Our dealers keep asking for a tamp-on label applicator for our labellers: a right-hand unit with a vacuum pad that takes the printed label at the peel edge, carries it out and presses it onto the product. Count on 200 a year. Labels run from 30 x 30 to 100 x 100 mm and must land within 1 mm. The pad travels 180 mm and does 60 labels a minute at full travel. The press must be adjustable from 30 to 85 N, and it mustn't dent cartons.

It hangs on the labeller's two 16 mm rods, 72 mm apart, which run parallel to the pad's travel. The line has air at 5 to 6 bar on an 8 mm tube. The labeller runs the sequence through a 15-pole D-sub and can spare 0.5 A at 24 V DC. When the line's stop cuts the 24 V, the pad has to go home by itself. With the pad home, and leaving out hoses and cables, keep it inside 450 mm along the travel, 270 mm across and 320 mm high. One fitter lifts it on, so 6 kg at most. Packing halls are dusty and get the odd splash, so protect the electrics.

Dealers set it up on site with hex keys: at least 45 mm of height and 25 mm sideways. They also swap pads, and a pad must not go on the wrong way round. Moving wear parts should be standard sizes that a dealer can buy locally. I'd like to make it for under 900 euros. We're a small machine shop with three-axis mills and a lathe; there's no money for moulds or dies, and one fitter builds each unit.

## Design

**85 N from what the labeller can spare**

The hard numbers are 180 mm of travel, 85 N on the label and one cycle a second. The electrical budget is 0.5 A at 24 V, or 12 W. An electric slide geared to press 85 N from 12 W moves at 12/85 = 0.14 m/s under that load. Even at twice that speed unloaded, 180 mm out and back takes 1.3 s, which is too slow. Air is on the line anyway, so the tamp is an air cylinder.

At the lowest supply, 5 bar, and with 15% lost in the seals, a 12 mm bore gives 113 mm² x 0.5 x 0.85 = 48 N, too little. A 16 mm bore gives 201 x 0.5 x 0.85 = 85 N. I take a round ISO 6432 cylinder of that bore. Its mountings, its ports and its 200 mm stroke are standard. A stop tube inside, to limit the stroke to 180 mm, would make it an order item, so a buffered clamp collar on each guide rod stops it there. At 6 bar it can push 121 N without the losses, and that is the load case for the structure, beside the jolt at the outward stop. A miniature regulator feeds only the cylinder's valve, so turning the press down to 25 N at 1.5 bar doesn't starve the vacuum. The valve is a spring-return 5/2: without current it sends the pad home.

At 600 mm/s the two strokes take 0.6 s, which leaves 0.4 s a cycle for starting, stopping, pressing and picking up. The slide weighs about 1.1 kg and arrives with 0.5 x 1.1 x 0.6² = 0.20 J. At home the cylinder's own cushion has to take that; whether it can must still be checked against its maker's limit. Outward the piston stops 20 mm before its end, too early for its cushion, so the collars' two polyurethane buffers take it. At an estimated 125 N/mm each, and with the cylinder still pushing 121 N, they give 1.8 mm and load each collar with 230 N. A collar's M3 screw pulls 2 kN, which at a friction of 0.1 holds 2 x 0.1 x 2,000 = 400 N. The labeller times the return. Sensing touch-down would need a sensor and a wire to the moving pad, and the cost aim rules that out. One reed switch on the barrel reports home.

**Keeping the pad true at full reach**

At full stroke about 0.5 kg of pad hangs 250 mm in front of the nearest bearing. On the 6 mm piston rod alone it would droop 5 x 250³ / (3 x 206,000 x 64) = 2 mm, twice the placing error allowed. A fixed rail would have to stand 180 mm out over the product and break the 450 mm limit. So two guide rods travel with the pad, beside the cylinder. With 10 mm rods the droop from the pad's weight is about 0.15 mm; 8 mm rods would give 2.4 times that.

The rods are hardened shafting, 50 mm apart, in four compact ball bushes whose centres lie 48 mm apart along the stroke. If a product catches only a lower corner of the pad, 68 mm under the cylinder and 60 mm to one side, the lever is 91 mm and the moment 121 x 91 = 11 N m. That puts 11,000 / 48 / 2 = 115 N on each bush, or about 125 N with the pad's weight, against a rating of 500 N.

The bushes sit in two 6061 blocks, 32 and 46 mm long, bolted face to face. Each block's seats are bored from the seam to a 2 mm shoulder, which keeps the bores short. A turned spacer of 16.96 mm in the 16.99 mm seats straddles the seam on each rod, lines the blocks up and keeps the bushes in. The rods have 0.2 mm of float in the pad carrier until their screws are tightened with the slide at home, so they take their pitch from the bushes. The piston rod pushes through a floating coupling: a 12 mm stud in a 12.5 mm sleeve, so the cylinder doesn't fight the rods.

**Holding a small label on a mostly open pad**

The pad face is 120 x 116 mm with 54 holes over 100 x 100 mm. A 30 x 30 label may fully cover only two of them. With 54 open 2 mm holes (170 mm²), the ejector's 52 l/min would make only about 40 Pa: two holes would then hold 0.3 mN, and the label weighs about 0.9 mN. So behind each hole the pad plate has a 0.5 mm restrictor. The open area drops to 10.6 mm², and I estimate 3.3 kPa at about 36 l/min. That is 10 mN a hole, or 21 mN on the smallest label.

The pad is a milled 6061 plate with channels, a sponge gasket and a laser-cut cover on its back, then 8 mm of foam to spare the cartons, then 1 mm of PTFE that label glue doesn't cling to. Four M4 screws hold it to the carrier. Two dowels at uneven distances stop it going on upside down.

A brass blow tube below the pad lifts the label from the peel edge onto the face. It has nine 1 mm jets at the pitch of the pad's columns, and turns in a nose of the main plate for aiming.

**Plate, arms and settings**

Everything hangs on one 8 mm plate, laser-cut and then milled, with the slide in front and the valves behind. Two milled arms, 103 mm apart, carry it on the labeller's rods. A push of 121 N at the pad's top edge, 241 mm above those rods, loads each arm with 121 x 241 / 103 = 283 N; a single 50 mm arm would see twice that at its edges. A slide that meets no product loads them more: for a few milliseconds its buffers throw 2 x 230 - 121 = 339 N on the head, 193 mm above the rods, or 339 x 193 / 103 = 635 N on each arm. An arm's two M6 bolts, at about 8 kN each and a friction of 0.1, hold 1,600 N. In each arm the outer bore is slit and clamps, and the inner bore has 0.3 mm of play for the error in the rods' pitch. Pockets in plate and arms take out about 204 cm³, or 0.55 kg.

For height, a foot with a tongue slides in a slot, clamped by a bar and two M6 screws; the slot's ends allow 54 mm. For the sideways setting the clamp block slides on two 16 mm stainless posts. It is slit over the upper post and open-forked on the lower, so the pair can't jam. With the block 25 mm out, a push on the pad's lower outer corner puts 188 N on the lower post at 82 mm, and about half of a 7.3 N m couple: 15.4 + 3.6 = 19 N m, or 49 MPa. The post's shoulder, a ring of 16 mm outside and 11 mm inside, stays shut on the foot if its M6 screw pulls 19,000 x 4 x 8 / (8² + 5.5²) = 6.5 kN, so the torque must be set for about 8 kN. The jolt at the outward stop puts 339 x 35 / 60 = 198 N on the upper post, or 16 N m. A pin stops the block inward while the pad is still 2 mm clear of the plate. Outward, an 18 mm washer under a screw in the upper post's end stops it at 25 mm; without it the head would come off the posts 100 mm out.

**Making, air and wiring**

At 200 a year, milling, turning and laser cutting need only jigs. The odd shape is the electrics box. A mould at, say, 8,000 euros would put 40 euros on each unit in the first year, so the box is sintered in PA12, with a gasket, a clear laser-cut lid and cable glands. Valves, ejector, throttles and fittings are bought, mostly with M5 ports and 6 mm tube.

The vacuum hose hangs in a loop from the plate to the pad. Its elbow is swivelled 40 degrees outward so that the loop passes outside the blow tube's tip. Pointing straight down, the hose can be caught between pad and tube at low height settings.

Arms go on the plate first, bolted up with a gauge rod through both slit bores. The foot follows, then the head, assembled on the bench with cylinder, rods, collars and pad, then the upper post's end screw. A gauge sets the collars' buffers 180 mm from the guide block, with the slide at home. Valve gear, box and tubes come last. To change a pad, the dealer vents the unit at a lockable 3/2 hand valve, which comes in the box and goes into the line's 8 mm tube before the inlet, pulls the vacuum hose out of its elbow, draws the slide out and undoes the four M4 screws from behind. Whether the regulator lets the cylinder's air back out to that valve is still to be checked; if not, the slide can snap home, and a check valve round the regulator must let that air out. On a unit facing down he first holds the pad and opens the non-return valve's hand vent, as the cylinder keeps its air.

**Against the brief**

- Travel 180 mm: met, as the collars are gauged to it.
- Press 30 to 85 N: by calculation 25 to 85 N, with 5 bar behind the regulator. Wound fully open, the regulator passes the whole 5 bar once the pad stands still and no air flows, which gives 201 x 0.5 x 0.85 = 85 N. That leaves nothing to spare if the seals take more than the guessed 15%, so the top end is to be tested on a 5 bar line. If it falls short, a 20 mm bore must follow, with new blocks, a new load case and a valve piloted from before the regulator, as 1.5 bar would already press 314 x 0.15 x 0.85 = 40 N.
- 60 a minute: to be tested. At full travel 100 a minute would leave no time at all between strokes.
- Within 1 mm: to be tested. Play in the bushes shows more than fivefold at the pad.
- Labels of 30 to 100 mm held, cartons undented: to be tested.
- Labeller's rods, air tube and plug: met, with bores of 16.1 and 16.3 mm 72 mm apart, an 8 mm elbow and a 15-pole D-sub.
- Current: met, under 0.25 A of the 0.5 A, with three 1.5 W coils.
- Home on stop: met while air is on. There is no brake, so a pad that faces down sinks when the air is shut off. There the cylinder's front port needs a pilot-operated non-return valve with a hand vent. Its fit is to be checked, as the clamp block stands only 6 mm from the port's axis.
- Size: met, about 401 x 243 x 290 mm of the 450 x 270 x 320 mm allowed.
- Mass: my budget was 4.5 kg. The pieces add up to about 5.2 kg, still under 6; to be weighed.
- Height 54 mm for 45, sideways 29 mm for 25, hex keys: met. The air throttles and the regulator's lock nut are knurled, to turn by hand; plain ones would need a small screwdriver and a spanner.
- Pad one way only: met, as upside down its dowels and screws are 3 mm out of line with each other.
- Standard wear parts: met for the bushes, the cylinder and the collars' buffers; missed for the rods, which are standard shafting but cut and tapped, and for the pad's foam and face, which are cut to shape. May we supply these as spares?
- Dust and splashes on the electrics: to be tested.
- 900 euros: not costed. Bought parts, material and shop hours have to be added up before release.

Some weak spots are still to be mended. At the lowest setting the pad clears the blow tube by only 1 mm: the plate's slot must end 4 mm higher, which gives 5 mm there and leaves 50 mm of height. The wall between the cylinder nut's opening and the bush seats is 1.5 mm at the mouth: bored 25 mm wide there too, as it is further in, the opening leaves 4 mm. Each guide rod is held to the carrier by a single M5 screw, which must pull about 3.6 kN to keep that joint shut when a corner of the pad catches; the torque for it, about 0.2 x 5 x 3.6 = 3.6 N m, must be tried out and put on the drawing. The moving slide is open, so the line has to guard it, at the back too, where the collars close on the guide block with up to 121 N. Opening that guard must cut the 24 V, with the pad home before a hand gets there. How far off it must stand is still to be worked out with the line's builder, from the measured time home: the stroke alone takes 0.3 s, in which a hand at 1.6 m/s comes 480 mm closer.

The hand valve, the guard, the non-return valve, the check valve round the regulator and the larger bore aren't in the model below. The guard holds up its release, for units facing down the non-return valve too, the check valve if the regulator keeps the cylinder's air in, and the larger bore if the press falls short at 5 bar.

design.py (build123d, millimetres) builds the pieces and their assembly, and ends with product, the parts list, where each made piece names the folder of its shop programs. Its other words: bodies: what moves as one, the first standing still; joins: how the copies of a body hold; joints: a tree, each at 0 in the pose drawn; holds_by: the pair that keeps a setting, or hand, or load; flexible: thin and springy; stops: copies that meet at the end of a range; cables: drawn only; order: each copy with the way it comes from, and how far; show: about six seconds of the product at work; stands: false if it is held, hung or bolted down; mounted: what a wall, door or bench holds; part_of: the larger machine; in_place: wound, tied or threaded where it sits; yearly: how many are made in a year; spec: the ratings, loads, sizes and flows of such a product; drives: what moves each axis; tools: tool points with their payload. Part 1 of 3:

FILE: design.py
"""Tamp-on label applicator, right-hand: an air slide presses the label that its vacuum pad holds onto the product."""
import math

from build123d import *

# The stroke runs along -x, the plate's front face is y = 0, the arms' undersides are z = 0.

# ---- Standard threads and screws
PITCH = {3: 0.5, 4: 0.7, 5: 0.8, 6: 1.0}
CLEARANCE = {3: 3.4, 4: 4.5, 5: 5.5, 6: 6.6}
CAP_HEAD = {3: (5.5, 2.5), 4: (7, 3), 5: (8.5, 4), 6: (10, 5)}  # ISO 4762: head, key
SUNK_HEAD = {3: (6.72, 2), 6: (13.44, 4)}  # ISO 10642: head, key
BUTTON_HEAD = {5: (9.5, 2.75, 3)}  # ISO 7380: head, height, key
TAPPING_D, TAPPING_L, TAPPING_HEAD, TAPPING_HEAD_H, TAPPING_PILOT = 2.9, 13, 5.5, 2.4, 2.3  # pan head screw for plastics
WASHER_D, WASHER_BORE, WASHER_T = 9, 4.3, 0.8  # ISO 7089 M4
G18_D, G18_PITCH, G18_DRILL = 9.73, 0.907, 8.8  # G1/8, ISO 228
PORT_M, PORT_DEEP = 5, 5  # M5 air ports
RUN_OUT = 3  # pitches of tap drill under a blind thread
PRESS = 0.02  # a dowel's seat is reamed so much under size, and has a flat floor that the dowel is pressed to
DOWEL_PLAY = 0.2  # in the piece that a dowel locates, where that hole is drilled
LEAD, SMALL_LEAD = 0.5, 0.3  # lead-in chamfers of bores and spigots, and of small or short seats
JOINT_LINE = 0.4  # where the shells of a bought unit meet

# ---- Main plate
PLATE_T = 8
PLATE_LEFT, PLATE_RIGHT, PLATE_LOW, PLATE_TOP = -49, 230, 72, 290
PLATE_TOP_R, PLATE_R = 45, 20
TAB_MARGIN = 1  # beside each arm
NOSE_X, NOSE_R, NOSE_SLOPE = -114.5, 9, 23
NOSE_Z = PLATE_LOW + NOSE_R
SLOT_W = 16
TUBE_SLOT_AT, TUBE_SLOT_L, TUBE_SLOT_W = (133.5, 267), 31, 16
VACUUM_AT, VACUUM_HOLE = (117, 230), 15
SPARE_AT, SPARE_HOLE = (47.5, 249), 4
LEAD_HOLE_AT, LEAD_HOLE = (125, 103), 12  # for the grommet of the switch's lead
BLIND_THREAD, BLIND_DRILL = 6.1, 7.2  # tapped holes in the plate's back
PLATE_POCKETS, PLATE_POCKET_W, PLATE_POCKET_H, PLATE_POCKET_DEEP, PLATE_POCKET_R = [(48, 130), (124, 130)], 68, 116, 5, 10  # in its back

# ---- Clamp arms
ARM_W, ARM_H, ARM_L, ARM_PITCH = 50, 32, 126, 103
HOST_ROD, HOST_FIRST, HOST_PITCH = 16, 34.5, 72  # the labeller's two carrying rods
HOST_PLAYS = [0.3, 0.1]  # the inner bore takes up the error of the rods' pitch, and the screws draw the slit one shut
ARM_SLIT = 1
ARM_SCREW_X, ARM_SCREW_Y, ARM_SINK_D, ARM_SINK = 15.5, 120, 10, 5.3
ARM_BOLT_X, ARM_BOLT_DEEP = 15, 14
ARM_DOWEL, ARM_DOWEL_L, ARM_DOWEL_SEAT, ARM_DOWEL_DEEP, ARM_DOWEL_PLAY = 5, 12, 6, 8, 0.03
ARM_DOWEL_X, ARM_DOWEL_Z = 19, 10  # two dowels in reamed holes keep each arm's bores in line with the other's
ARM_POCKET_W, ARM_POCKET_L, ARM_POCKET_DEEP, ARM_POCKET_R = 44, 50, 29, 6.5  # in the underside
ARM_XS = [ARM_W / 2, ARM_W / 2 + ARM_PITCH]
ARM_BOLTS = [(x + i * ARM_BOLT_X, ARM_H / 2) for x in ARM_XS for i in (-1, 1)]
ARM_DOWELS = [(x + i * ARM_DOWEL_X, ARM_H / 2 + ARM_DOWEL_Z) for x in ARM_XS for i in (-1, 1)]
HOST_YS = [-HOST_FIRST, -HOST_FIRST - HOST_PITCH]

# ---- Height setting: foot, posts and clamp bar
POST_X, POST_Z, POST_PITCH = -7, 234, 60  # the upper post
POST_BORE, POST_PLAY, POST_L, POST_TIP_D, POST_TIP_L = 16, 0.04, 119.5, 10, 5
END_WASHER_D, END_WASHER_BORE, END_WASHER_T = 18, 6.4, 1.6  # wider than the clamp block's bore, so that the head stays on the upper post
POST_SEAT, POST_SEAT_DEEP, POST_THREAD = 10, 5, 14
SPIGOT_PLAY, SPIGOT_SHORT = 0.03, 0.5  # of every spigot in its seat
FOOT_W, FOOT_T, FOOT_END, FOOT_R = 34, 9, 10, 2
LIP_W, LIP_H = 3, 2.5
TONGUE_L, TONGUE_H, TONGUE_PLAY = 66, 6, 0.1  # between its ends' centres
FOOT_SINK_D, FOOT_SINK = 11, 6.5
FOOT_SCREW_X, FOOT_SCREW_SINK_D, FOOT_SCREW_SINK, FOOT_SCREW_THREAD = 12, 6, 3, 8
STOP_D, STOP_L, STOP_SEAT = 6, 24, 8.5  # a pin between the posts stops the head while the pad is still 2 clear of the plate's nose
HEIGHT_RANGE = 54
BAR_W, BAR_L, BAR_T, BAR_R, BAR_PITCH = 30, 44, 8, 4, 20
SLOT_L = TONGUE_L + HEIGHT_RANGE  # between its ends' centres
SLOT_AT = (POST_X, POST_Z - SLOT_L / 2)
POST_ZS = [0, -POST_PITCH]
BAR_ZS = [-(POST_PITCH - BAR_PITCH) / 2, -(POST_PITCH + BAR_PITCH) / 2]

# ---- Cross setting: clamp block and guide block, from the cylinder's axis at their seam
AXIS_Y, POST_ABOVE = -66, 25
BLOCK_W, CLAMP_L, CLAMP_H = 75, 32, 84
CLAMP_SLIT, CLAMP_SCREW_Y, CLAMP_SCREW_Z, CLAMP_SINK_D, CLAMP_SINK = 1.5, 28, 36.5, 8, 6
NUT_MOUTH = 30
NUT_MOUTH_DEEP, NUT_POCKET = 12, 25  # it narrows behind its mouth, which leaves 4 of wall to the bushes and under the post
NOSE_WALL, NOSE_HOLE = 8, 16.25
GUIDE_L, GUIDE_TOP, NOTCH_W = 46, 18, 24
BEVEL_L, BEVEL_ANGLE = 22, 50
GUIDE_SCREW_Z, GUIDE_SINK_D, GUIDE_GRIP, GUIDE_THREAD = -18, 11, 20, 12
ROD_D, ROD_L, ROD_PITCH = 10, 342, 50
BUSH_D, BUSH_L, BUSH_SEAT = 17, 26, 16.99  # compact ball bush KH1026, and its K7 seat in light metal
SHOULDER_BORE = 14
SHOULDER_T = 2  # each bush is pressed from the seam up to this shoulder
SPACER_BORE, SPACER_PLAY = 12, 0.2  # the play is endwise, so that the seam closes
SEAM_X, AXIS_Z = POST_X + CLAMP_L / 2, POST_Z - POST_ABOVE
SPACER_L = CLAMP_L + GUIDE_L - 2 * (BUSH_L + SHOULDER_T) - SPACER_PLAY
BEVEL_H = BEVEL_L * math.tan(math.radians(BEVEL_ANGLE))
ROD_YS = [-ROD_PITCH / 2, ROD_PITCH / 2]
FOOT_GAP = -AXIS_Y - BLOCK_W / 2 - FOOT_T  # from the foot to the clamp block, as drawn
CROSS_IN = FOOT_GAP - (STOP_L - STOP_SEAT)
CROSS_OUT = POST_L - FOOT_GAP - BLOCK_W  # there the block meets the end washer

# ---- Cylinder, ISO 6432, bore 16
STROKE, STROKE_OUT = 180, 25  # STROKE_OUT: as drawn
CYL_STROKE = 200  # a standard one; the stop collars end it at STROKE
CYL_BORE, CYL_BARREL, CYL_CAP_D, CYL_CAP_L = 16, 17.3, 20, 12
CYL_L = 52 + CYL_STROKE
CYL_NOSE_D, CYL_NOSE_PITCH, CYL_NOSE_L = 16, 1.5, 17
CYL_EYE_W, CYL_EYE_L, CYL_EYE_HOLE = 12, 16, 6
CYL_ROD, CYL_ROD_OUT, CYL_ROD_THREAD = 6, 22, 16
CYL_CRIMP = 2  # from each cap to the groove that is rolled into the barrel
NOSE_NUT_D, NOSE_NUT_H, NOSE_NUT_SLOT = 23, 6, 3  # a ring nut with four slots
ROD_NUT_AF, ROD_NUT_H = 10, 5.2
CYL_PORTS = [CYL_CAP_L / 2, CYL_L - CYL_CAP_L / 2]

# ---- Stop collars on the guide rods, with their buffers
BUFFER_D, BUFFER_BORE, BUFFER_L = 25, 10.5, 20
RING_D, RING_L, RING_SLIT, RING_SCREW_X, RING_SCREW_SEAT = 24, 9, 1.5, 8.2, 5.5
BUFFER_AT = GUIDE_L + STROKE - STROKE_OUT  # from the seam, as drawn

# ---- Floating coupling and pad carrier
SLEEVE_D, SLEEVE_L = 20, 43.5
SLEEVE_BORE, SLEEVE_DEEP, STUD_FLOAT, STUD_THREAD = 12.5, 30, 0.5, 13
SLEEVE_PILOT, SLEEVE_THREAD = 12, 12
PIN_D, PIN_WALL, PIN_TAPER, PIN_SLOT = 5, 1, 1, 0.6  # ISO 8752
PIN_AT, PIN_FLOAT = 23, 0.5  # PIN_AT: from the sleeve's mouth
CARRIER_T, CARRIER_W, CARRIER_H, CARRIER_R, SEAT_DEEP = 10, 66, 32, 4, 3
CARRIER_SCREW_Y, CARRIER_SCREW_Z, CARRIER_SINK_D, CARRIER_SINK = 14, 10, 8, 3.5
DOWEL_D, DOWEL_L, DOWEL_SEAT = 3, 10, 6.5
CARRIER_DOWELS = [(-25, CARRIER_SCREW_Z), (28, -CARRIER_SCREW_Z)]  # uneven, so that a pad fits one way up only
ROD_THREAD, ROD_SINK_D, ROD_SINK = 12, 10.5, 3
ROD_FLOAT = 0.2  # in the carrier's seats: the rods take their pitch from the bushes before their screws are tightened
SLEEVE_X = SEAM_X - CYL_ROD_OUT - STROKE_OUT - 6  # its mouth
CARRIER_X = SLEEVE_X - SLEEVE_L  # its back
CARRIER_SCREWS = [(i * CARRIER_SCREW_Y, k * CARRIER_SCREW_Z) for i in (-1, 1) for k in (-1, 1)]

# ---- Vacuum pad; seen from behind, its x runs along the product's y
PAD_W, PAD_H, PAD_DROP = 120, 116, 10  # PAD_DROP: its centre under the cylinder's axis
PAD_PLATE_T, FOAM_T, FACE_T = 10, 8, 1
GRID_COLUMNS, GRID_ROWS, GRID_X, GRID_Y = 9, 6, 12.5, 20
FACE_HOLE = 2
FOAM_HOLE = 6
PAD_HOLE = 0.5  # a restrictor behind each face hole, so that those which the label leaves open do not spoil the vacuum
RIM, RECESS_R, COVER_T, COVER_PLAY = 2, 6, 4, 0.3
GASKET_T, GASKET_PLAY, GASKET_SEAT_W, GASKET_SEAT_DEEP = 2, 0.3, 10, 1.3  # the cover squeezes the sponge by 35%
CHANNEL_W, CHANNEL_DEEP, PAD_PORT_X = 4, 2.5, -41  # CHANNEL_DEEP: under the gasket's seat
COVER_SCREW_X, COVER_SCREW_Y = 52, 40
PAD_X, PAD_Z = CARRIER_X - CARRIER_T, AXIS_Z - PAD_DROP  # its back
GASKET_FLOOR = -COVER_T - GASKET_SEAT_DEEP
COVER_W, COVER_H = PAD_W - 2 * (RIM + COVER_PLAY), PAD_H - 2 * (RIM + COVER_PLAY)
GRID_XS = [(i - (GRID_COLUMNS - 1) / 2) * GRID_X for i in range(GRID_COLUMNS)]
GRID_YS = [(k - (GRID_ROWS - 1) / 2) * GRID_Y for k in range(GRID_ROWS)]
GRID = [(x, y) for y in GRID_YS for x in GRID_XS]
COVER_SCREWS = [(i * COVER_SCREW_X, k * COVER_SCREW_Y) for i in (-1, 0, 1) for k in (-1, 0, 1) if i or k]
PAD_SCREWS = [(x, y + PAD_DROP) for x, y in CARRIER_SCREWS]
PAD_DOWELS = [(x, y + PAD_DROP) for x, y in CARRIER_DOWELS]
PAD_PORT = (PAD_PORT_X, PAD_DROP)

# ---- Blow tube
BLOW_D, BLOW_L, BLOW_TIP, BLOW_TIP_L = 10, 151, 1, 2
BLOW_BORE, BLOW_ROOT_L, BLOW_SEAT, BLOW_GROOVE_D, BLOW_GROOVE_W = 4, 13, 10.1, 9, 3.15
AIM_SCREW_M, AIM_SCREW_L, PLUG_M, PLUG_L, PLUG_THREAD, BLOW_PORT_THREAD = 3, 4, 6, 6, 8, 6
JET_D, JET_FIRST, JET_PITCH, JETS, JET_ANGLE = 1, 16, 12.5, 9, 30
JET_ZS = [JET_FIRST + k * JET_PITCH for k in range(JETS)]

# ---- Air gear on the plate's back
FEED_X, FEED_W, FEED_DEPTH, FEED_TOP, FEED_H = 39, 16, 30, 263, 56  # distributor
FEED_BORE_Y, FEED_BORE_DEEP, FEED_THREAD = 20, 50, 8
FEED_OUTLETS, FEED_TURNS = [14, 30, 46], [25, 25, 90]  # under its top, to the vacuum, cylinder and blow valves
FEED_SCREW_AT, FEED_DOWEL_AT, FEED_SCREW_THREAD = (FEED_X, 250.5), (34.5, 254.5), 9
REGULATOR_AF, REGULATOR_BONNET, REGULATOR_KNOB, REGULATOR_H = 12, 18, 10, 45
VALVE_T, VALVE_HOLES, VALVE_SINK, VALVE_CAP = 16, 20, 3, 2.5
OVERRIDE_AT, OVERRIDE_D = (-6, 7), 2.5  # the sunk button that switches a valve by hand
PILOT_L, PILOT_STEP, COIL_BEVEL = 11, 1, 3  # the pilot lies between the cylinder valve and its coil
MAIN_VALVE_AT, MAIN_VALVE_L, MAIN_VALVE_W, MAIN_COIL_L = (135, 46), 32, 34, 27
MAIN_OUTLETS, MAIN_EXHAUSTS = [-7, 7], [-10.5, 10.5]
SMALL_VALVE_L, SMALL_VALVE_W, SMALL_COIL_L, SMALL_PORTS = 22, 30, 12, [-5.5, 5.5]
VACUUM_VALVE_AT, BLOW_VALVE_AT = (107, 37), (77, 230)
SHELF_Z, BRACKET_T, BRACKET_R, BRACKET_LOW = 263, 3, 3, 245
BRACKET_LEFT, BRACKET_STEP, BRACKET_RIGHT, BRACKET_SHORT, BRACKET_LONG = 96, 121, 156, 52, 62
BRACKET_SCREWS = [(VACUUM_AT[0], 253), (147, 253)]
EJECTOR_W, EJECTOR_T, EJECTOR_ABOVE, EJECTOR_BELOW = 16, 20, 10, 38
EJECTOR_WELL, EJECTOR_WELL_D, EJECTOR_FEED, EJECTOR_SINK, EJECTOR_SCREWS = 6, 13, 20, 4.4, [11, 29]
EJECTOR_VENTS, EJECTOR_VENT_W, EJECTOR_VENT_L = [-4, 0, 4], 2, 14  # the slots of its own silencer
SILENCER_D, SILENCER_L = 8, 4.5
SHELF_SCREWS = [(x, y + k * VALVE_HOLES / 2) for x, y in (VACUUM_VALVE_AT, MAIN_VALVE_AT) for k in (-1, 1)]
BLOW_VALVE_SCREWS = [(BLOW_VALVE_AT[0], BLOW_VALVE_AT[1] + k * VALVE_HOLES / 2) for k in (-1, 1)]
EJECTOR_HOLES = [(VACUUM_AT[0], VACUUM_AT[1] - drop) for drop in EJECTOR_SCREWS]

# ---- Push-in fittings
TUBE, FITTING_D, FITTING_AF, FITTING_HEX_H, FITTING_THREAD, FITTING_BORE = 6, 10.5, 8, 3, 4, 2.5
VACUUM_BORE, VACUUM_FITTING_D, VACUUM_AF, VACUUM_THREAD = 4, 12, 13, 4  # the hose's two fittings are G1/8, and as wide inside as the hose
COLLAR_H, COLLAR_SLEEVE, TUBE_INSERT, SEAL_L = 2.5, 4, 12, 4
CLAW_RING = 3  # the metal ring behind a collar
STRAIGHT_H = 16.5
ELBOW_H, ELBOW_REACH = 10, 18
PLUG_IN_GAP, PLUG_IN_H = 0.5, 7
BANJO_STEM, BANJO_H, BANJO_KEY = 5, 14.5, 2.5
THROTTLE_AXIS, THROTTLE_BODY_H, THROTTLE_H, THROTTLE_REACH, THROTTLE_STEM = 9, 15, 22, 22, 6
KNOB_D, KNOB_H, KNURL, KNURLS = 7.5, 3.5, 0.6, 12  # a throttle's knob passes through the socket that drives its stud
FRONT_THROTTLE_TURN, TAIL_THROTTLE_TURN = -8, 205
PAD_ELBOW_TURN = 40  # swivelled outward from straight down, so that its hose passes outside the blow tube's tip at every height
INLET_TUBE, INLET_D, INLET_AF, INLET_HEX_H, INLET_THREAD, INLET_BORE, INLET_H, INLET_REACH = 8, 15, 13, 5, 6, 5.6, 16, 29
INLET_KNEE, INLET_RIB, INLET_SCOOP = 12, 3, 4.5  # its knee is cored out to each side of a rib

# ---- Electrics
BOARD_AT, BOARD_W, BOARD_H, BOARD_T, BOARD_R = (190.5, 110), 62, 44, 1.6, 2
BOARD_HOLE, BOARD_HOLE_X, BOARD_HOLE_Y = 3.2, 22.5, 14
STANDOFF_M, STANDOFF_AF, STANDOFF_H, STANDOFF_STUD, STANDOFF_DEEP = 3, 5.5, 6, 6, 4.5
XH_PITCH, XH_END, XH_FRONT, XH_BACK, XH_H, XH_WALL, XH_PLUG_H, XH_HOLE = 2.5, 2.45, 3.4, 2.35, 7, 0.8, 9.8, 1  # JST XH
COIL_SOCKET, SWITCH_SOCKET, HOST_SOCKET = (-13, 6), (-8, 16), (13, 6)  # on the board
COIL_POLES, SWITCH_POLES, HOST_POLES = 8, 2, 6  # no two alike, so that no plug fits another's socket
COIL_PAIRS = [k * 3 * XH_PITCH for k in (-1, 0, 1)]  # an empty pole lies between two coils
BOX_W, BOX_H, BOX_R, BOX_DEEP, BOX_WALL = 70, 52, 5, 48, 2  # junction box; width, height and radius are those inside
BOX_SHIFT = 2.5  # the board lies so far from its middle, and passes the glands' nuts
FLANGE_W, FLANGE_T, FLANGE_R, BOSS_W, BOSS_H = 6, 3, 5, 11, 11
LID_T, LID_GASKET_W = 3, 3
GLAND_D, GLAND_PITCH, GLAND_HOLE, GLAND_THREAD, GLAND_BORE = 12, 1.5, 12.2, 7, 7.8  # M12 x 1.5
GLAND_AF, GLAND_HEX_H, GLAND_DOME_AT, GLAND_H, GLAND_NUT_AF, GLAND_NUT_H = 15, 5, 13.5, 21, 18, 5
GLAND_UP, SWITCH_GLAND_Y, LEAD_SPREAD = 35, 10, 1.8  # over the plate, along the left wall, and of three leads about their axis
CABLE_D, LEAD_D, SWITCH_LEAD_D = 5, 2.5, 3
GROMMET_D, GROMMET_BORE, GROMMET_FLANGE = 16, 8, 2
CLIP_W, CLIP_T, CLIP_GAP, CLIP_BEND, CLIP_HOLE, CLIP_REACH, CLIP_END = 10, 1.2, 0.2, 1, 4.4, 8, 13  # reach and end: from the cable's side
CLIP_AT, LEAD_CLIP_AT, LEAD_CLIP_D = (224, 171.5), (188.5, 207), 6  # their screws; the second takes the three coils' leads
STRAP_X, STRAP_W, STRAP_T, STRAP_TURN = 235, 10, 1.3, 15
HOLDER_L, HOLDER_W, HOLDER_IN, HOLDER_OUT = 18, 12, 7.5, 26
SWITCH_L, SWITCH_W, SWITCH_H = 35, 5, 6
DSUB_AT, DSUB_UP, DSUB_ACROSS = (247, -110, 167), (-0.3, -0.1, 1), (-0.2, -1, -0.25)
HOOD_W, HOOD_T, HOOD_H, HOOD_NECK, HOOD_EAR_H, JACK_PITCH = 40, 15, 30, 17, 7, 33.3  # DA-15, IEC 60807
HOOD_MOUTH, HOOD_LUG = 9.5, 5  # the cable's opening, and the lug of the clamp to each side of it
MARKER_D, MARKER_L = 6, 18
TIE_Y, TIE_W, TIE_T, TIE_HEAD, TIE_HEAD_AT = -16, 4.8, 1.3, (5.5, 7, 7.5), 0.6  # the head lies so far down the loop's side
TIE_TAIL, TIE_TIP, TIE_TAIL_TURN = 24, 2.5, 2
TIE_TOP, TIE_LOW, TIE_BEND = (-4, 15), (-20, -38), 4  # its loop's bends, from the post's axis
BOARD_HOLES = [(i * BOARD_HOLE_X, k * BOARD_HOLE_Y) for i in (-1, 1) for k in (-1, 1)]
STANDOFFS = [(BOARD_AT[0] + x, BOARD_AT[1] + y) for x, y in BOARD_HOLES]
BOARD_Y = PLATE_T + BOX_WALL + STANDOFF_H
LID_W, LID_H = BOX_W + 2 * (BOX_WALL + FLANGE_W), BOX_H + 2 * (BOX_WALL + FLANGE_W)
LID_SCREWS = [(i * (LID_W / 2 - FLANGE_R), k * (LID_H / 2 - FLANGE_R)) for i in (-1, 1) for k in (-1, 1)]
COIL_LEADS = [(LEAD_SPREAD * math.cos(turn), LEAD_SPREAD * math.sin(turn)) for turn in map(math.radians, (210, 90, 330))]

UP = (Align.CENTER, Align.CENTER, Align.MIN)
DOWN = (Align.CENTER, Align.CENTER, Align.MAX)
# Turns that point a piece's z along the product's axes
TO_FLOOR, TO_FRONT, TO_REAR, TO_PAD, TO_TAIL = (180, 0, 0), (90, 0, 0), (-90, 0, 0), (0, -90, 0), (0, 90, 0)
# On the box's walls: for the coils' leads, the host's cable and the switch's lead
GLAND_SEATS = [*[Location((x + BOX_SHIFT, -BOX_H / 2 - BOX_WALL, GLAND_UP), TO_FRONT) for x, _ in (COIL_SOCKET, HOST_SOCKET)],
               Location((-BOX_W / 2 - BOX_WALL, SWITCH_GLAND_Y, GLAND_UP), TO_PAD)]


# ---- Hole features, sunk from the current locations

def hole(d, depth, lead=0):
    Cylinder(d / 2, depth, align=DOWN, mode=Mode.SUBTRACT)
    if lead:
        countersink(d, d + 2 * lead)


def countersink(d, mouth):
    Cone(d / 2, mouth / 2, (mouth - d) / 2, align=DOWN, mode=Mode.SUBTRACT)


def tap_drill(m):
    return round(m - PITCH[m], 2)


def drill_depth(m, thread):
    return thread + RUN_OUT * PITCH[m]


def tapped(m, thread, drilled=None):
    hole(m, thread)
    hole(tap_drill(m), drilled or drill_depth(m, thread))


def on(turn, *points):
    """Locations at the points, on a face that looks the way of turn."""
    return Locations(*[Location(point, turn) for point in points])


def joint_line(d, below):
    """A groove round a barrel of that diameter, so far below the current location."""
    with BuildPart(mode=Mode.PRIVATE) as ring:
        Cylinder(d / 2 + JOINT_LINE, JOINT_LINE)
        Cylinder(d / 2 - JOINT_LINE / 2, JOINT_LINE, mode=Mode.SUBTRACT)
    with Locations((0, 0, -below)):
        add(ring.part, mode=Mode.SUBTRACT)


def knurled(d, height):
    """A knob to turn by hand, down from the current location."""
    Cylinder(d / 2, height, align=DOWN)
    with PolarLocations(d / 2, KNURLS):
        Box(KNURL, KNURL, height, align=DOWN, mode=Mode.SUBTRACT)


def hexagon(across_flats, height):
    """A hexagon on z = 0 with its corners turned off."""
    r, corner = across_flats / 2, across_flats / math.sqrt(3)
    drop = (corner - r) * math.tan(math.radians(30))
    with BuildPart(mode=Mode.PRIVATE) as part:
        with BuildSketch(Plane.XZ):
            Polygon((0, 0), (r - 0.1, 0), (corner + 0.1, drop), (corner + 0.1, height - drop), (r - 0.1, height), (0, height), align=None)
        revolve(axis=Axis.Z)
        with BuildSketch():
            RegularPolygon(r, 6, major_radius=False)
        extrude(amount=height, mode=Mode.INTERSECT)
    return part.part


# ---- Made pieces

def plate_outline():
    """The main plate seen from the front."""
    slope = math.radians(NOSE_SLOPE)
    shoulder = (NOSE_X - NOSE_R * math.sin(slope), NOSE_Z + NOSE_R * math.cos(slope))
    neck = (PLATE_LEFT, shoulder[1] + (PLATE_LEFT - shoulder[0]) * math.tan(slope))
    tab_left, tab_right = -TAB_MARGIN, ARM_PITCH + ARM_W + TAB_MARGIN
    with BuildSketch(mode=Mode.PRIVATE) as outline:
        with BuildLine():
            Polyline((NOSE_X, PLATE_LOW), (tab_left, PLATE_LOW), (tab_left, 0), (tab_right, 0), (tab_right, PLATE_LOW), (PLATE_RIGHT, PLATE_LOW),
                     (PLATE_RIGHT, PLATE_TOP), (PLATE_LEFT, PLATE_TOP), neck, shoulder)
            ThreePointArc(shoulder, (NOSE_X - NOSE_R, NOSE_Z), (NOSE_X, PLATE_LOW))
        make_face()
        fillet(outline.vertices().group_by(Axis.Y)[-1], PLATE_TOP_R)
        fillet([v for v in outline.vertices() if v.X > NOSE_X + NOSE_R and PLATE_LOW / 2 < v.Y < POST_Z], PLATE_R)
    return outline.sketch


def make_main_plate():
    """Lies on its back: x and y are the product's x and z."""
    back = lambda points: on(TO_FLOOR, *[(x, y, 0) for x, y in points])
    front = lambda points: Locations(*[(x, y, PLATE_T) for x, y in points])
    with BuildPart() as plate:
        extrude(plate_outline(), amount=PLATE_T)
        with BuildSketch():
            with Locations(SLOT_AT):
                SlotCenterToCenter(SLOT_L, SLOT_W, rotation=90)
            with Locations(TUBE_SLOT_AT):
                SlotOverall(TUBE_SLOT_L, TUBE_SLOT_W)
        extrude(amount=PLATE_T, mode=Mode.SUBTRACT)
        with BuildSketch():
            with Locations(*PLATE_POCKETS):
                RectangleRounded(PLATE_POCKET_W, PLATE_POCKET_H, PLATE_POCKET_R)
        extrude(amount=PLATE_POCKET_DEEP, mode=Mode.SUBTRACT)
        with back([VACUUM_AT]):
            hole(VACUUM_HOLE, PLATE_T)
        with back([LEAD_HOLE_AT]):
            hole(LEAD_HOLE, PLATE_T)
        with front([(NOSE_X, NOSE_Z)]):
            hole(BLOW_SEAT, PLATE_T, SMALL_LEAD)
        with on(TO_FRONT, (NOSE_X, PLATE_LOW, PLATE_T / 2)):
            hole(AIM_SCREW_M, NOSE_R)  # M3
        with back(ARM_BOLTS):
            hole(CLEARANCE[6], PLATE_T)
        with front(ARM_DOWELS):
            hole(ARM_DOWEL - PRESS, ARM_DOWEL_SEAT, SMALL_LEAD)
        with back([FEED_SCREW_AT]):
            hole(CLEARANCE[4], PLATE_T)
        with back([FEED_DOWEL_AT]):
            hole(DOWEL_D + DOWEL_PLAY, PLATE_T, SMALL_LEAD)
        with back([SPARE_AT]):
            hole(SPARE_HOLE, PLATE_T)
        with back(BLOW_VALVE_SCREWS + STANDOFFS):
            hole(3, PLATE_T)  # M3
        with back(BRACKET_SCREWS[:1]):
            hole(4, PLATE_T)  # M4
        with back(EJECTOR_HOLES):
            tapped(3, BLIND_THREAD, BLIND_DRILL)
        with back([BRACKET_SCREWS[1], CLIP_AT, LEAD_CLIP_AT]):
            tapped(4, BLIND_THREAD, BLIND_DRILL)
    return plate.part


def make_clamp_arm():
    """Origin in the middle of the face that butts on the plate."""
    screws = [(i * ARM_SCREW_X, -ARM_SCREW_Y, ARM_H / 2) for i in (-1, 1)]
    with BuildPart() as arm:
        Box(ARM_W, ARM_L, ARM_H, align=(Align.CENTER, Align.MAX, Align.CENTER))
        for y, play in zip(HOST_YS, HOST_PLAYS):
            with Locations(Location((-ARM_W / 2, y, 0), TO_PAD), Location((ARM_W / 2, y, 0), TO_TAIL)):
                hole(HOST_ROD + play, ARM_W, LEAD)
        with Locations((0, HOST_YS[1], 0)):
            Box(ARM_W, ARM_L, ARM_SLIT, align=(Align.CENTER, Align.MAX, Align.CENTER), mode=Mode.SUBTRACT)
        with Locations(*screws):
            hole(ARM_SINK_D, ARM_SINK)
            hole(CLEARANCE[5], ARM_H / 2)
            hole(5, ARM_H)  # M5 in the lower jaw
        with on(TO_REAR, (-ARM_BOLT_X, 0, 0), (ARM_BOLT_X, 0, 0)):
            tapped(6, ARM_BOLT_DEEP)
        with on(TO_REAR, *[(i * ARM_DOWEL_X, 0, ARM_DOWEL_Z) for i in (-1, 1)]):
            hole(ARM_DOWEL + ARM_DOWEL_PLAY, ARM_DOWEL_DEEP, SMALL_LEAD)
        with BuildSketch(Plane.XY.offset(-ARM_H / 2)):
            with Locations((0, sum(HOST_YS) / 2)):
                RectangleRounded(ARM_POCKET_W, ARM_POCKET_L, ARM_POCKET_R)
        extrude(amount=ARM_POCKET_DEEP, mode=Mode.SUBTRACT)
    return arm.part


def make_foot():
    """Origin on the plate's face, on the upper post's axis."""
    with BuildPart() as foot:
        with BuildSketch(Plane.XY.offset(FOOT_END)):
            Polygon((-FOOT_W / 2, 0), (-FOOT_W / 2, -FOOT_T - LIP_H), (LIP_W - FOOT_W / 2, -FOOT_T - LIP_H), (LIP_W - FOOT_W / 2, -FOOT_T),
                    (FOOT_W / 2, -FOOT_T), (FOOT_W / 2, 0), align=None)
        extrude(amount=TONGUE_L + 2 * FOOT_END, dir=(0, 0, -1))
        fillet(foot.edges().filter_by(Axis.Y).filter_by(lambda edge: edge.length > FOOT_T - 1), FOOT_R)
        with BuildSketch(Plane.XZ):
            with Locations((0, -TONGUE_L / 2)):
                SlotCenterToCenter(TONGUE_L, SLOT_W - TONGUE_PLAY, rotation=90)
        extrude(amount=-TONGUE_H)
        chamfer(foot.edges().group_by(Axis.Y)[-1], LEAD)
        with on(TO_FRONT, *[(0, -FOOT_T, z) for z in POST_ZS]):
            hole(POST_SEAT, POST_SEAT_DEEP, LEAD)
        with on(TO_FRONT, (0, -FOOT_T, -POST_PITCH / 2)):
            hole(STOP_D - PRESS, STOP_SEAT, SMALL_LEAD)
        with on(TO_REAR, *[(0, TONGUE_H, z) for z in POST_ZS]):
            hole(FOOT_SINK_D, FOOT_SINK)
            hole(CLEARANCE[6], TONGUE_H + FOOT_T)
        with on(TO_REAR, *[(0, TONGUE_H, z) for z in BAR_ZS]):
            hole(6, TONGUE_H + FOOT_T)  # M6
        with Locations((FOOT_SCREW_X, -FOOT_T / 2, FOOT_END)):
            hole(FOOT_SCREW_SINK_D, FOOT_SCREW_SINK)
            tapped(3, FOOT_SCREW_SINK + FOOT_SCREW_THREAD)
    return foot.part


def make_clamp_bar():
    with BuildPart() as bar:
        with BuildSketch():
            RectangleRounded(BAR_W, BAR_L, BAR_R)
            with GridLocations(0, BAR_PITCH, 1, 2):
                Circle(CLEARANCE[6] / 2, mode=Mode.SUBTRACT)
        extrude(amount=BAR_T)
    return bar.part


def make_post():
    """Origin at its shoulder."""
    r, spigot, root = (POST_BORE - POST_PLAY) / 2, (POST_SEAT - SPIGOT_PLAY) / 2, SPIGOT_SHORT - POST_SEAT_DEEP
    with BuildPart() as post:
        with BuildSketch(Plane.XZ):
            Polygon((0, root), (spigot - LEAD, root), (spigot, root + LEAD), (spigot, 0), (r, 0), (r, POST_L - POST_TIP_L), (POST_TIP_D / 2, POST_L), (0, POST_L), align=None)
        revolve(axis=Axis.Z)
        with on(TO_FLOOR, (0, 0, root)):
            tapped(6, POST_THREAD)
        with Locations((0, 0, POST_L)):
            tapped(6, POST_THREAD)  # for the end screw
    return post.part


def make_clamp_block():
    """Origin on the cylinder's axis, in the face that meets the guide block."""
    mid, fork = -CLAMP_L / 2, POST_ABOVE - POST_PITCH
    with BuildPart() as block:
        Box(CLAMP_L, BLOCK_W, CLAMP_H, align=(Align.MAX, Align.CENTER, Align.CENTER))
        for turn, y in ((TO_FRONT, -BLOCK_W / 2), (TO_REAR, BLOCK_W / 2)):
            with on(turn, (mid, y, POST_ABOVE), (mid, y, fork)):
                hole(POST_BORE, BLOCK_W, LEAD if turn == TO_REAR else 0)
        with Locations((mid, 0, fork)):
            Box(POST_BORE, BLOCK_W, POST_BORE, align=DOWN, mode=Mode.SUBTRACT)  # the open fork
        with Locations((mid, 0, POST_ABOVE)):
            Box(CLAMP_SLIT, BLOCK_W, CLAMP_H, align=UP, mode=Mode.SUBTRACT)
        with on(TO_PAD, (-CLAMP_L, 0, 0)):
            hole(NUT_MOUTH, NUT_MOUTH_DEEP)
            hole(NUT_POCKET, CLAMP_L - NOSE_WALL)
        with on(TO_PAD, *[(-CLAMP_L, y, 0) for y in ROD_YS]):
            hole(SHOULDER_BORE, CLAMP_L, LEAD)
        with on(TO_TAIL, (0, 0, 0)):
            hole(NOSE_HOLE, NOSE_WALL, LEAD)
        with on(TO_TAIL, *[(0, y, 0) for y in ROD_YS]):
            hole(BUSH_SEAT, CLAMP_L - SHOULDER_T, LEAD)
        with on(TO_TAIL, *[(0, y, GUIDE_SCREW_Z) for y in ROD_YS]):
            tapped(6, GUIDE_THREAD)
        with on(TO_TAIL, *[(0, i * CLAMP_SCREW_Y, CLAMP_SCREW_Z) for i in (-1, 1)]):
            hole(CLAMP_SINK_D, CLAMP_SINK)
            hole(CLEARANCE[4], CLAMP_L / 2)
            hole(4, CLAMP_L)  # M4 in the front jaw
    return block.part


def make_guide_block():
    """Origin on the cylinder's axis, in the face that meets the clamp block."""
    low = -CLAMP_H / 2
    with BuildPart() as block:
        with BuildSketch(Plane.XZ):
            Polygon((0, low), (GUIDE_L - BEVEL_L, low), (GUIDE_L, low + BEVEL_H), (GUIDE_L, GUIDE_TOP), (0, GUIDE_TOP), align=None)
        extrude(amount=BLOCK_W / 2, both=True)
        with BuildSketch(Plane.YZ):
            SlotCenterPoint((0, GUIDE_TOP), (0, 0), NOTCH_W)
        extrude(amount=GUIDE_L, mode=Mode.SUBTRACT)
        with on(TO_PAD, *[(0, y, 0) for y in ROD_YS]):
            hole(BUSH_SEAT, GUIDE_L - SHOULDER_T, LEAD)
        with on(TO_TAIL, *[(GUIDE_L, y, 0) for y in ROD_YS]):
            hole(SHOULDER_BORE, GUIDE_L, LEAD)
        with on(TO_TAIL, *[(GUIDE_L, y, GUIDE_SCREW_Z) for y in ROD_YS]):
            hole(GUIDE_SINK_D, GUIDE_L - GUIDE_GRIP)
            hole(CLEARANCE[6], GUIDE_L)
    return block.part


def make_bush_spacer():
    """Straddles the seam, lines the two blocks up and keeps both bushes at their shoulders"""
    with BuildPart() as spacer:
        Cylinder((BUSH_SEAT - SPIGOT_PLAY) / 2, SPACER_L, align=UP)
        chamfer(spacer.edges().filter_by(GeomType.CIRCLE), SMALL_LEAD)
        Hole(SPACER_BORE / 2)
    return spacer.part


def make_guide_rod():
    """Hardened shafting, 10 h6. Origin at the pad's end."""
    with BuildPart() as rod:
        Cylinder(ROD_D / 2, ROD_L, align=UP)
        chamfer(rod.edges().filter_by(GeomType.CIRCLE), LEAD)
        with on(TO_FLOOR, (0, 0, 0)):
            tapped(5, ROD_THREAD)
    return rod.part


def make_coupling_sleeve():
    """Origin at the shoulder that bears on the carrier."""
    pilot = SEAT_DEEP - SPIGOT_SHORT
    with BuildPart() as sleeve:
        Cylinder(SLEEVE_D / 2, SLEEVE_L, align=UP)
        Cylinder((SLEEVE_PILOT - SPIGOT_PLAY) / 2, pilot, align=DOWN)
        rims = sleeve.edges().filter_by(GeomType.CIRCLE).group_by(Axis.Z)
        chamfer(rims[0] + rims[-1], LEAD)
        with Locations((0, 0, SLEEVE_L)):
            hole(SLEEVE_BORE, SLEEVE_DEEP, LEAD)
        with on(TO_FLOOR, (0, 0, -pilot)):
            tapped(6, SLEEVE_THREAD, pilot + SLEEVE_L - SLEEVE_DEEP)
        with on(TO_FRONT, (0, 0, SLEEVE_L - PIN_AT)):
            Hole(PIN_D / 2)
    return sleeve.part


def make_coupling_stud():
    """Screws onto the piston rod and floats in the sleeve; origin at the end that pushes"""
    with BuildPart() as stud:
        Cylinder((SLEEVE_BORE - STUD_FLOAT) / 2, SLEEVE_DEEP, align=UP)
        chamfer(stud.edges().filter_by(GeomType.CIRCLE), LEAD)
        with Locations((0, 0, SLEEVE_DEEP)):
            tapped(6, STUD_THREAD)
        with on(TO_FRONT, (0, 0, SLEEVE_DEEP - PIN_AT)):
            Hole((PIN_D + PIN_FLOAT) / 2)
    return stud.part


def make_pad_carrier():
    """Lies on the face that carries the pad"""
    with BuildPart() as carrier:
        with BuildSketch():
            RectangleRounded(CARRIER_W, CARRIER_H, CARRIER_R)
        extrude(amount=CARRIER_T)
        with Locations(*[(y, 0, CARRIER_T) for y in ROD_YS]):
            hole(ROD_D + ROD_FLOAT, SEAT_DEEP, LEAD)
        with on(TO_FLOOR, *[(y, 0, 0) for y in ROD_YS]):
            hole(ROD_SINK_D, ROD_SINK)
            hole(CLEARANCE[5], CARRIER_T)
        with Locations((0, 0, CARRIER_T)):
            hole(SLEEVE_PILOT, SEAT_DEEP, LEAD)
        with on(TO_FLOOR, (0, 0, 0)):
            hole(CLEARANCE[6], CARRIER_T)
            countersink(CLEARANCE[6], SUNK_HEAD[6][0])
        with Locations(*[(x, y, CARRIER_T) for x, y in CARRIER_SCREWS]):
            hole(CARRIER_SINK_D, CARRIER_SINK)
            hole(CLEARANCE[4], CARRIER_T)
        with on(TO_FLOOR, *[(x, y, 0) for x, y in CARRIER_DOWELS]):
            hole(DOWEL_D - PRESS, DOWEL_SEAT, SMALL_LEAD)
    return carrier.part


def comb(width):
    """A strip behind each row of holes, and one across them past the port."""
    with BuildSketch(mode=Mode.PRIVATE) as strips:
        with GridLocations(0, GRID_Y, 1, GRID_ROWS):
            SlotCenterToCenter(GRID_XS[-1] - GRID_XS[0], width)
        with Locations((PAD_PORT_X, 0)):
            Rectangle(width, GRID_YS[-1] - GRID_YS[0])
    return strips.sketch


def make_pad_plate():
    """Origin in the middle of its back. The cover bears on the lands between the channels; all screws lie there, outside the gasket."""
    with BuildPart() as plate:
        Box(PAD_W, PAD_H, PAD_PLATE_T, align=DOWN)
        with BuildSketch():
            RectangleRounded(PAD_W - 2 * RIM, PAD_H - 2 * RIM, RECESS_R)
        extrude(amount=-COVER_T, mode=Mode.SUBTRACT)
        extrude(comb(GASKET_SEAT_W), amount=GASKET_FLOOR, mode=Mode.SUBTRACT)
        extrude(comb(CHANNEL_W), amount=GASKET_FLOOR - CHANNEL_DEEP, mode=Mode.SUBTRACT)
        with Locations(*GRID):
            Hole(PAD_HOLE / 2)
        with Locations(*COVER_SCREWS):
            Hole(3 / 2)  # M3
        with Locations(*PAD_SCREWS):
            Hole(4 / 2)  # M4
    return plate.part


def make_chamber_cover():
    """Closes the channels, flush with the pad's back"""
    with BuildPart() as cover:
        with BuildSketch():
            RectangleRounded(COVER_W, COVER_H, RECESS_R)
        extrude(amount=COVER_T)
        with Locations(*PAD_SCREWS):
            Hole(CLEARANCE[4] / 2)
        with Locations(*[(x, y, COVER_T) for x, y in COVER_SCREWS]):
            hole(CLEARANCE[3], COVER_T)
            countersink(CLEARANCE[3], SUNK_HEAD[3][0])
        with Locations(*[(x, y, COVER_T) for x, y in PAD_DOWELS]):
            hole(DOWEL_D + DOWEL_PLAY, COVER_T, SMALL_LEAD)
        with Locations(PAD_PORT):
            Hole(G18_D / 2)  # G1/8
    return cover.part


def make_chamber_gasket():
    """Closed-cell sponge, drawn free; it roofs the channels"""
    with BuildPart() as gasket:
        extrude(comb(GASKET_SEAT_W - 2 * GASKET_PLAY), amount=GASKET_T)
        with Locations(PAD_PORT):
            Hole(CHANNEL_W / 2)
    return gasket.part


def perforated(thickness, d):
    with BuildPart() as layer:
        with BuildSketch():
            Rectangle(PAD_W, PAD_H)
            with GridLocations(GRID_X, GRID_Y, GRID_COLUMNS, GRID_ROWS):
                Circle(d / 2, mode=Mode.SUBTRACT)
        extrude(amount=thickness)
    return layer.part


def make_pad_cushion():
    return perforated(FOAM_T, FOAM_HOLE)


def make_pad_face():
    """PTFE, to which no label's glue clings; it is bought with an etched, self-adhesive back."""
    return perforated(FACE_T, FACE_HOLE)


def make_blow_tube():
    """Origin on the plate's face; the jets look along +y. It passes the plate at its full size, and the aim screw bears in its groove."""
    r = BLOW_D / 2
    with BuildPart() as tube:
        with BuildSketch(Plane.XZ):
            Polygon((BLOW_BORE / 2, -BLOW_ROOT_L), (r - SMALL_LEAD, -BLOW_ROOT_L), (r, SMALL_LEAD - BLOW_ROOT_L),
                    (r, BLOW_L - BLOW_TIP_L), (r - BLOW_TIP, BLOW_L), (BLOW_BORE / 2, BLOW_L), align=None)
            with Locations((r, -PLATE_T / 2)):
                Rectangle(BLOW_D - BLOW_GROOVE_D, BLOW_GROOVE_W, mode=Mode.SUBTRACT)
        revolve(axis=Axis.Z)
        with on(TO_FLOOR, (0, 0, -BLOW_ROOT_L)):
            tapped(PORT_M, BLOW_PORT_THREAD)
        with Locations((0, 0, BLOW_L)):
            tapped(PLUG_M, PLUG_THREAD)
        with on(TO_REAR, *[(0, r, z) for z in JET_ZS]):
            hole(JET_D, r)
    return tube.part


def make_distributor():
    """Splits the air three ways; origin at the top of the face on the plate"""
    local = lambda at: (at[0] - FEED_X, 0, at[1] - FEED_TOP)
    with BuildPart() as block:
        Box(FEED_W, FEED_DEPTH, FEED_H, align=(Align.CENTER, Align.MIN, Align.MAX))
        with Locations((0, FEED_BORE_Y, 0)):
            hole(G18_D, FEED_THREAD)  # G1/8
            hole(G18_DRILL, FEED_BORE_DEEP)
        with on(TO_REAR, *[(0, FEED_DEPTH, -drop) for drop in FEED_OUTLETS]):
            hole(PORT_M, FEED_DEPTH - FEED_BORE_Y)  # M5
        with on(TO_FRONT, local(FEED_SCREW_AT)):
            tapped(4, FEED_SCREW_THREAD)
        with on(TO_FRONT, local(FEED_DOWEL_AT)):
            hole(DOWEL_D - PRESS, DOWEL_SEAT, SMALL_LEAD)
    return block.part


def make_valve_bracket():
    """Origin where its shelf's top meets the plate's back, at the left end"""
    wide, outer = BRACKET_RIGHT - BRACKET_LEFT, BRACKET_R + BRACKET_T
    long, high = BRACKET_LONG - PLATE_T, SHELF_Z - BRACKET_LOW
    with BuildPart() as bracket:
        with BuildSketch(Plane.YZ) as section:
            Polygon((0, 0), (0, -high), (BRACKET_T, -high), (BRACKET_T, -BRACKET_T), (long, -BRACKET_T), (long, 0), align=None)
            fillet(section.vertices().sort_by_distance((0, 0))[0], outer)
            fillet(section.vertices().sort_by_distance((BRACKET_T, -BRACKET_T))[0], BRACKET_R)
        extrude(amount=wide, dir=(1, 0, 0))
        with Locations((0, BRACKET_SHORT - PLATE_T, 0)):
            Box(BRACKET_STEP - BRACKET_LEFT, long, BRACKET_T, align=(Align.MIN, Align.MIN, Align.MAX), mode=Mode.SUBTRACT)  # room for an elbow
        with Locations(*[(x - BRACKET_LEFT, y - PLATE_T, 0) for x, y in SHELF_SCREWS]):
            hole(3, BRACKET_T)  # M3
        with on(TO_FRONT, *[(x - BRACKET_LEFT, 0, z - SHELF_Z) for x, z in BRACKET_SCREWS]):
            hole(CLEARANCE[4], BRACKET_T)
    return bracket.part


def pins(poles):
    return [(k - (poles - 1) / 2) * XH_PITCH for k in range(poles)]


def make_junction_board():
    sockets = [(COIL_SOCKET, COIL_POLES), (SWITCH_SOCKET, SWITCH_POLES), (HOST_SOCKET, HOST_POLES)]
    with BuildPart() as board:
        with BuildSketch():
            RectangleRounded(BOARD_W, BOARD_H, BOARD_R)
            with Locations(*BOARD_HOLES):
                Circle(BOARD_HOLE / 2, mode=Mode.SUBTRACT)
            with Locations(*[(x + pin, y) for (x, y), poles in sockets for pin in pins(poles)]):
                Circle(XH_HOLE / 2, mode=Mode.SUBTRACT)
        extrude(amount=BOARD_T)
    return board.part


def box_outline(grown=0):
    """The junction box's inside, grown all round."""
    with BuildSketch(mode=Mode.PRIVATE) as outline:
        RectangleRounded(BOX_W + 2 * grown, BOX_H + 2 * grown, BOX_R + grown)
    return outline.sketch


def make_junction_box():
    """Shuts the board off from hands, dust and splashes. Origin in the middle of its floor, which the standoffs clamp to the plate"""
    with BuildPart() as box:
        extrude(box_outline(BOX_WALL), amount=BOX_DEEP)
        with BuildSketch(Plane.XY.offset(BOX_DEEP)):
            RectangleRounded(LID_W, LID_H, FLANGE_R)
        extrude(amount=-FLANGE_T)
        with BuildSketch(Plane.XY.offset(BOX_DEEP)):  # a boss under each corner of the flange
            RectangleRounded(LID_W, LID_H, FLANGE_R)
            Rectangle(LID_W, LID_H - 2 * BOSS_W, mode=Mode.SUBTRACT)
            Rectangle(LID_W - 2 * BOSS_W, LID_H, mode=Mode.SUBTRACT)
        extrude(amount=-BOSS_H)
        extrude(Pos(0, 0, BOX_WALL) * box_outline(), amount=BOX_DEEP, mode=Mode.SUBTRACT)
        extrude(Pos(0, 0, BOX_DEEP) * box_outline(LID_GASKET_W + GASKET_PLAY), amount=-GASKET_SEAT_DEEP, mode=Mode.SUBTRACT)
        with Locations(*[(x, y, BOX_DEEP) for x, y in LID_SCREWS]):
            hole(TAPPING_PILOT, BOSS_H, SMALL_LEAD)
        with Locations(*[(x + BOX_SHIFT, y + BOX_SHIFT, BOX_WALL) for x, y in BOARD_HOLES]):
            hole(CLEARANCE[STANDOFF_M], BOX_WALL)
        with Locations(*GLAND_SEATS):
            hole(GLAND_HOLE, BOX_WALL)
    return box.part


def make_box_lid():
    """Clear, so that the board's lamps are seen. Origin in the face that bears on the box's flange, outside the gasket"""
    with BuildPart() as lid:
        with BuildSketch():
            RectangleRounded(LID_W, LID_H, FLANGE_R)
            with Locations(*LID_SCREWS):
                Circle(CLEARANCE[3] / 2, mode=Mode.SUBTRACT)
        extrude(amount=LID_T)
    return lid.part


def make_lid_gasket():
    """Closed-cell sponge, drawn free; the lid squeezes it by 35%"""
    with BuildPart() as gasket:
        extrude(box_outline(LID_GASKET_W), amount=GASKET_T)
        extrude(box_outline(), amount=GASKET_T, mode=Mode.SUBTRACT)
    return gasket.part


# ---- Bought: screws, nuts and pins

def make_cap_screw(m, length):
    head, key = CAP_HEAD[m]
    with BuildPart() as screw:
        Cylinder(head / 2, m, align=UP)
        Cylinder(m / 2, length, align=DOWN)
        rims = screw.edges().filter_by(GeomType.CIRCLE).group_by(Axis.Z)
        chamfer(rims[0] + rims[-1], 0.1 * m)
        with BuildSketch(Plane.XY.offset(m)):
            RegularPolygon(key / 2, 6, major_radius=False)
        extrude(amount=-0.55 * m, mode=Mode.SUBTRACT)
    return screw.part


def make_sunk_screw(m, length):
    head, key = SUNK_HEAD[m]
    with BuildPart() as screw:
        Cylinder(m / 2, length, align=DOWN)
        chamfer(screw.edges().group_by(Axis.Z)[0], 0.1 * m)
        Cone(m / 2, head / 2, (head - m) / 2, align=DOWN)
        with BuildSketch():
            RegularPolygon(key / 2, 6, major_radius=False)
        extrude(amount=-0.4 * m, mode=Mode.SUBTRACT)
    return screw.part


def make_button_screw(m, length):
    head, height, key = BUTTON_HEAD[m]
    with BuildPart() as screw:
        with BuildSketch(Plane.XZ):
            with BuildLine():
                Polyline((0.2 * head, height), (0, height), (0, 0), (head / 2, 0), (head / 2, 0.15 * height))
                RadiusArc((head / 2, 0.15 * height), (0.2 * head, height), -0.6 * head)
            make_face()
        revolve(axis=Axis.Z)
        Cylinder(m / 2, length, align=DOWN)
        chamfer(screw.edges().group_by(Axis.Z)[0], 0.1 * m)
        with BuildSketch(Plane.XY.offset(height)):
            RegularPolygon(key / 2, 6, major_radius=False)
        extrude(amount=-0.4 * m, mode=Mode.SUBTRACT)
    return screw.part

def make_tapping_screw():
    point = 0.8 * TAPPING_D
    with BuildPart() as screw:
        Cylinder(TAPPING_HEAD / 2, TAPPING_HEAD_H, align=UP)
        fillet(screw.edges().group_by(Axis.Z)[-1], 0.4 * TAPPING_HEAD_H)
        Cylinder(TAPPING_D / 2, TAPPING_L - point, align=DOWN)
        with Locations((0, 0, -TAPPING_L)):
            Cone(0.1 * TAPPING_D, TAPPING_D / 2, point, align=UP)
        for turn in (0, 90):
            with on((0, 0, turn), (0, 0, TAPPING_HEAD_H)):
                Box(TAPPING_D, 0.2 * TAPPING_D, TAPPING_HEAD_H / 2, align=DOWN, mode=Mode.SUBTRACT)  # cross recess
    return screw.part


def make_set_screw(m, length):
    with BuildPart() as screw:
        Cylinder(m / 2, length, align=DOWN)
        chamfer(screw.edges().group_by(Axis.Z)[0], 0.1 * m)
        with BuildSketch():
            RegularPolygon(m / 4, 6, major_radius=False)
        extrude(amount=-0.4 * m, mode=Mode.SUBTRACT)
    return screw.part


def make_nut(m, across_flats, height):
    with BuildPart() as nut:
        add(hexagon(across_flats, height))
        Hole(m / 2)
    return nut.part


def make_nose_nut():
    """A pin socket of its own diameter turns it in the pocket"""
    with BuildPart() as nut:
        Cylinder(NOSE_NUT_D / 2, NOSE_NUT_H, align=UP)
        chamfer(nut.edges().filter_by(GeomType.CIRCLE), SMALL_LEAD)
        Hole(CYL_NOSE_D / 2)
        with PolarLocations(NOSE_NUT_D / 2, 4):
            Box(NOSE_NUT_SLOT, NOSE_NUT_SLOT, NOSE_NUT_H, align=UP, mode=Mode.SUBTRACT)
    return nut.part


def make_washer(d=WASHER_D, bore=WASHER_BORE, thickness=WASHER_T):
    with BuildPart() as washer:
        Cylinder(d / 2, thickness, align=UP)
        Hole(bore / 2)
    return washer.part


def make_dowel(d, length):
    with BuildPart() as dowel:
        Cylinder(d / 2, length, align=UP)
        chamfer(dowel.edges().filter_by(GeomType.CIRCLE), 0.1 * d)
    return dowel.part


def make_spring_pin():
    """One end lies on z = 0, and it runs down -z."""
    with BuildPart() as pin:
        with Locations((0, 0, -SLEEVE_D / 2)):
            Cylinder(PIN_D / 2, SLEEVE_D)
            chamfer(pin.edges().filter_by(GeomType.CIRCLE), PIN_TAPER, PIN_WALL / 2)
            Cylinder(PIN_D / 2 - PIN_WALL, SLEEVE_D, mode=Mode.SUBTRACT)
        with Locations((0, -PIN_D / 2, -SLEEVE_D / 2)):
            Box(PIN_SLOT, PIN_D, SLEEVE_D, mode=Mode.SUBTRACT)
    return pin.part


def make_standoff():
    pitch = PITCH[STANDOFF_M]
    with BuildPart() as standoff:
        Cylinder(0.59 * STANDOFF_AF, STANDOFF_H, align=UP)
        chamfer(standoff.edges().filter_by(GeomType.CIRCLE), 0.08 * STANDOFF_AF)  # turned ends, which cut the hexagon's corners
        with BuildSketch():
            RegularPolygon(STANDOFF_AF / 2, 6, major_radius=False, rotation=30)
        extrude(amount=STANDOFF_H, mode=Mode.INTERSECT)
        with Locations((0, 0, STANDOFF_H)):
            hole(STANDOFF_M, STANDOFF_DEEP)
        Cylinder(STANDOFF_M / 2 - 0.65 * pitch, 1.5 * pitch, align=DOWN)  # undercut
        with Locations((0, 0, -1.5 * pitch)):
            Cylinder(STANDOFF_M / 2, STANDOFF_STUD - 1.5 * pitch, align=DOWN)
        chamfer(standoff.edges().group_by(Axis.Z)[0], 0.6 * pitch)
    return standoff.part


# ---- Bought: guide and cylinder

def make_ball_bush():
    with BuildPart() as bush:
        Cylinder(BUSH_D / 2, BUSH_L, align=UP)
        chamfer(bush.edges().filter_by(GeomType.CIRCLE), LEAD)
        with Locations(Location((0, 0, BUSH_L)), Location((0, 0, 0), TO_FLOOR)):
            hole(BUSH_D - 3, 0.5)  # the seals lie a little inside the cup
        Hole(ROD_D / 2 + 0.02)
    return bush.part


def make_stop_buffer():
    """Origin in the face that meets the guide block"""
    with BuildPart() as buffer:
        Cylinder(BUFFER_D / 2, BUFFER_L, align=UP)
        Hole(BUFFER_BORE / 2)
    return buffer.part


def make_stop_collar():
    """Drawn tight on its rod by the M3 screw across its slit; origin in the face that carries the buffer"""
    with BuildPart() as collar:
        Cylinder(RING_D / 2, RING_L, align=UP)
        chamfer(collar.edges().filter_by(GeomType.CIRCLE), LEAD)
        Hole(ROD_D / 2)
        Box(RING_D, RING_SLIT, RING_L, align=(Align.MIN, Align.CENTER, Align.MIN), mode=Mode.SUBTRACT)
        with on(TO_REAR, (RING_SCREW_X, RING_D / 2, RING_L / 2)):
            hole(CAP_HEAD[3][0], RING_D / 2 - RING_SCREW_SEAT)
            hole(CAP_HEAD[3][1], RING_D / 2 - RING_SCREW_SEAT + 1.5)  # the screw's key
    return collar.part
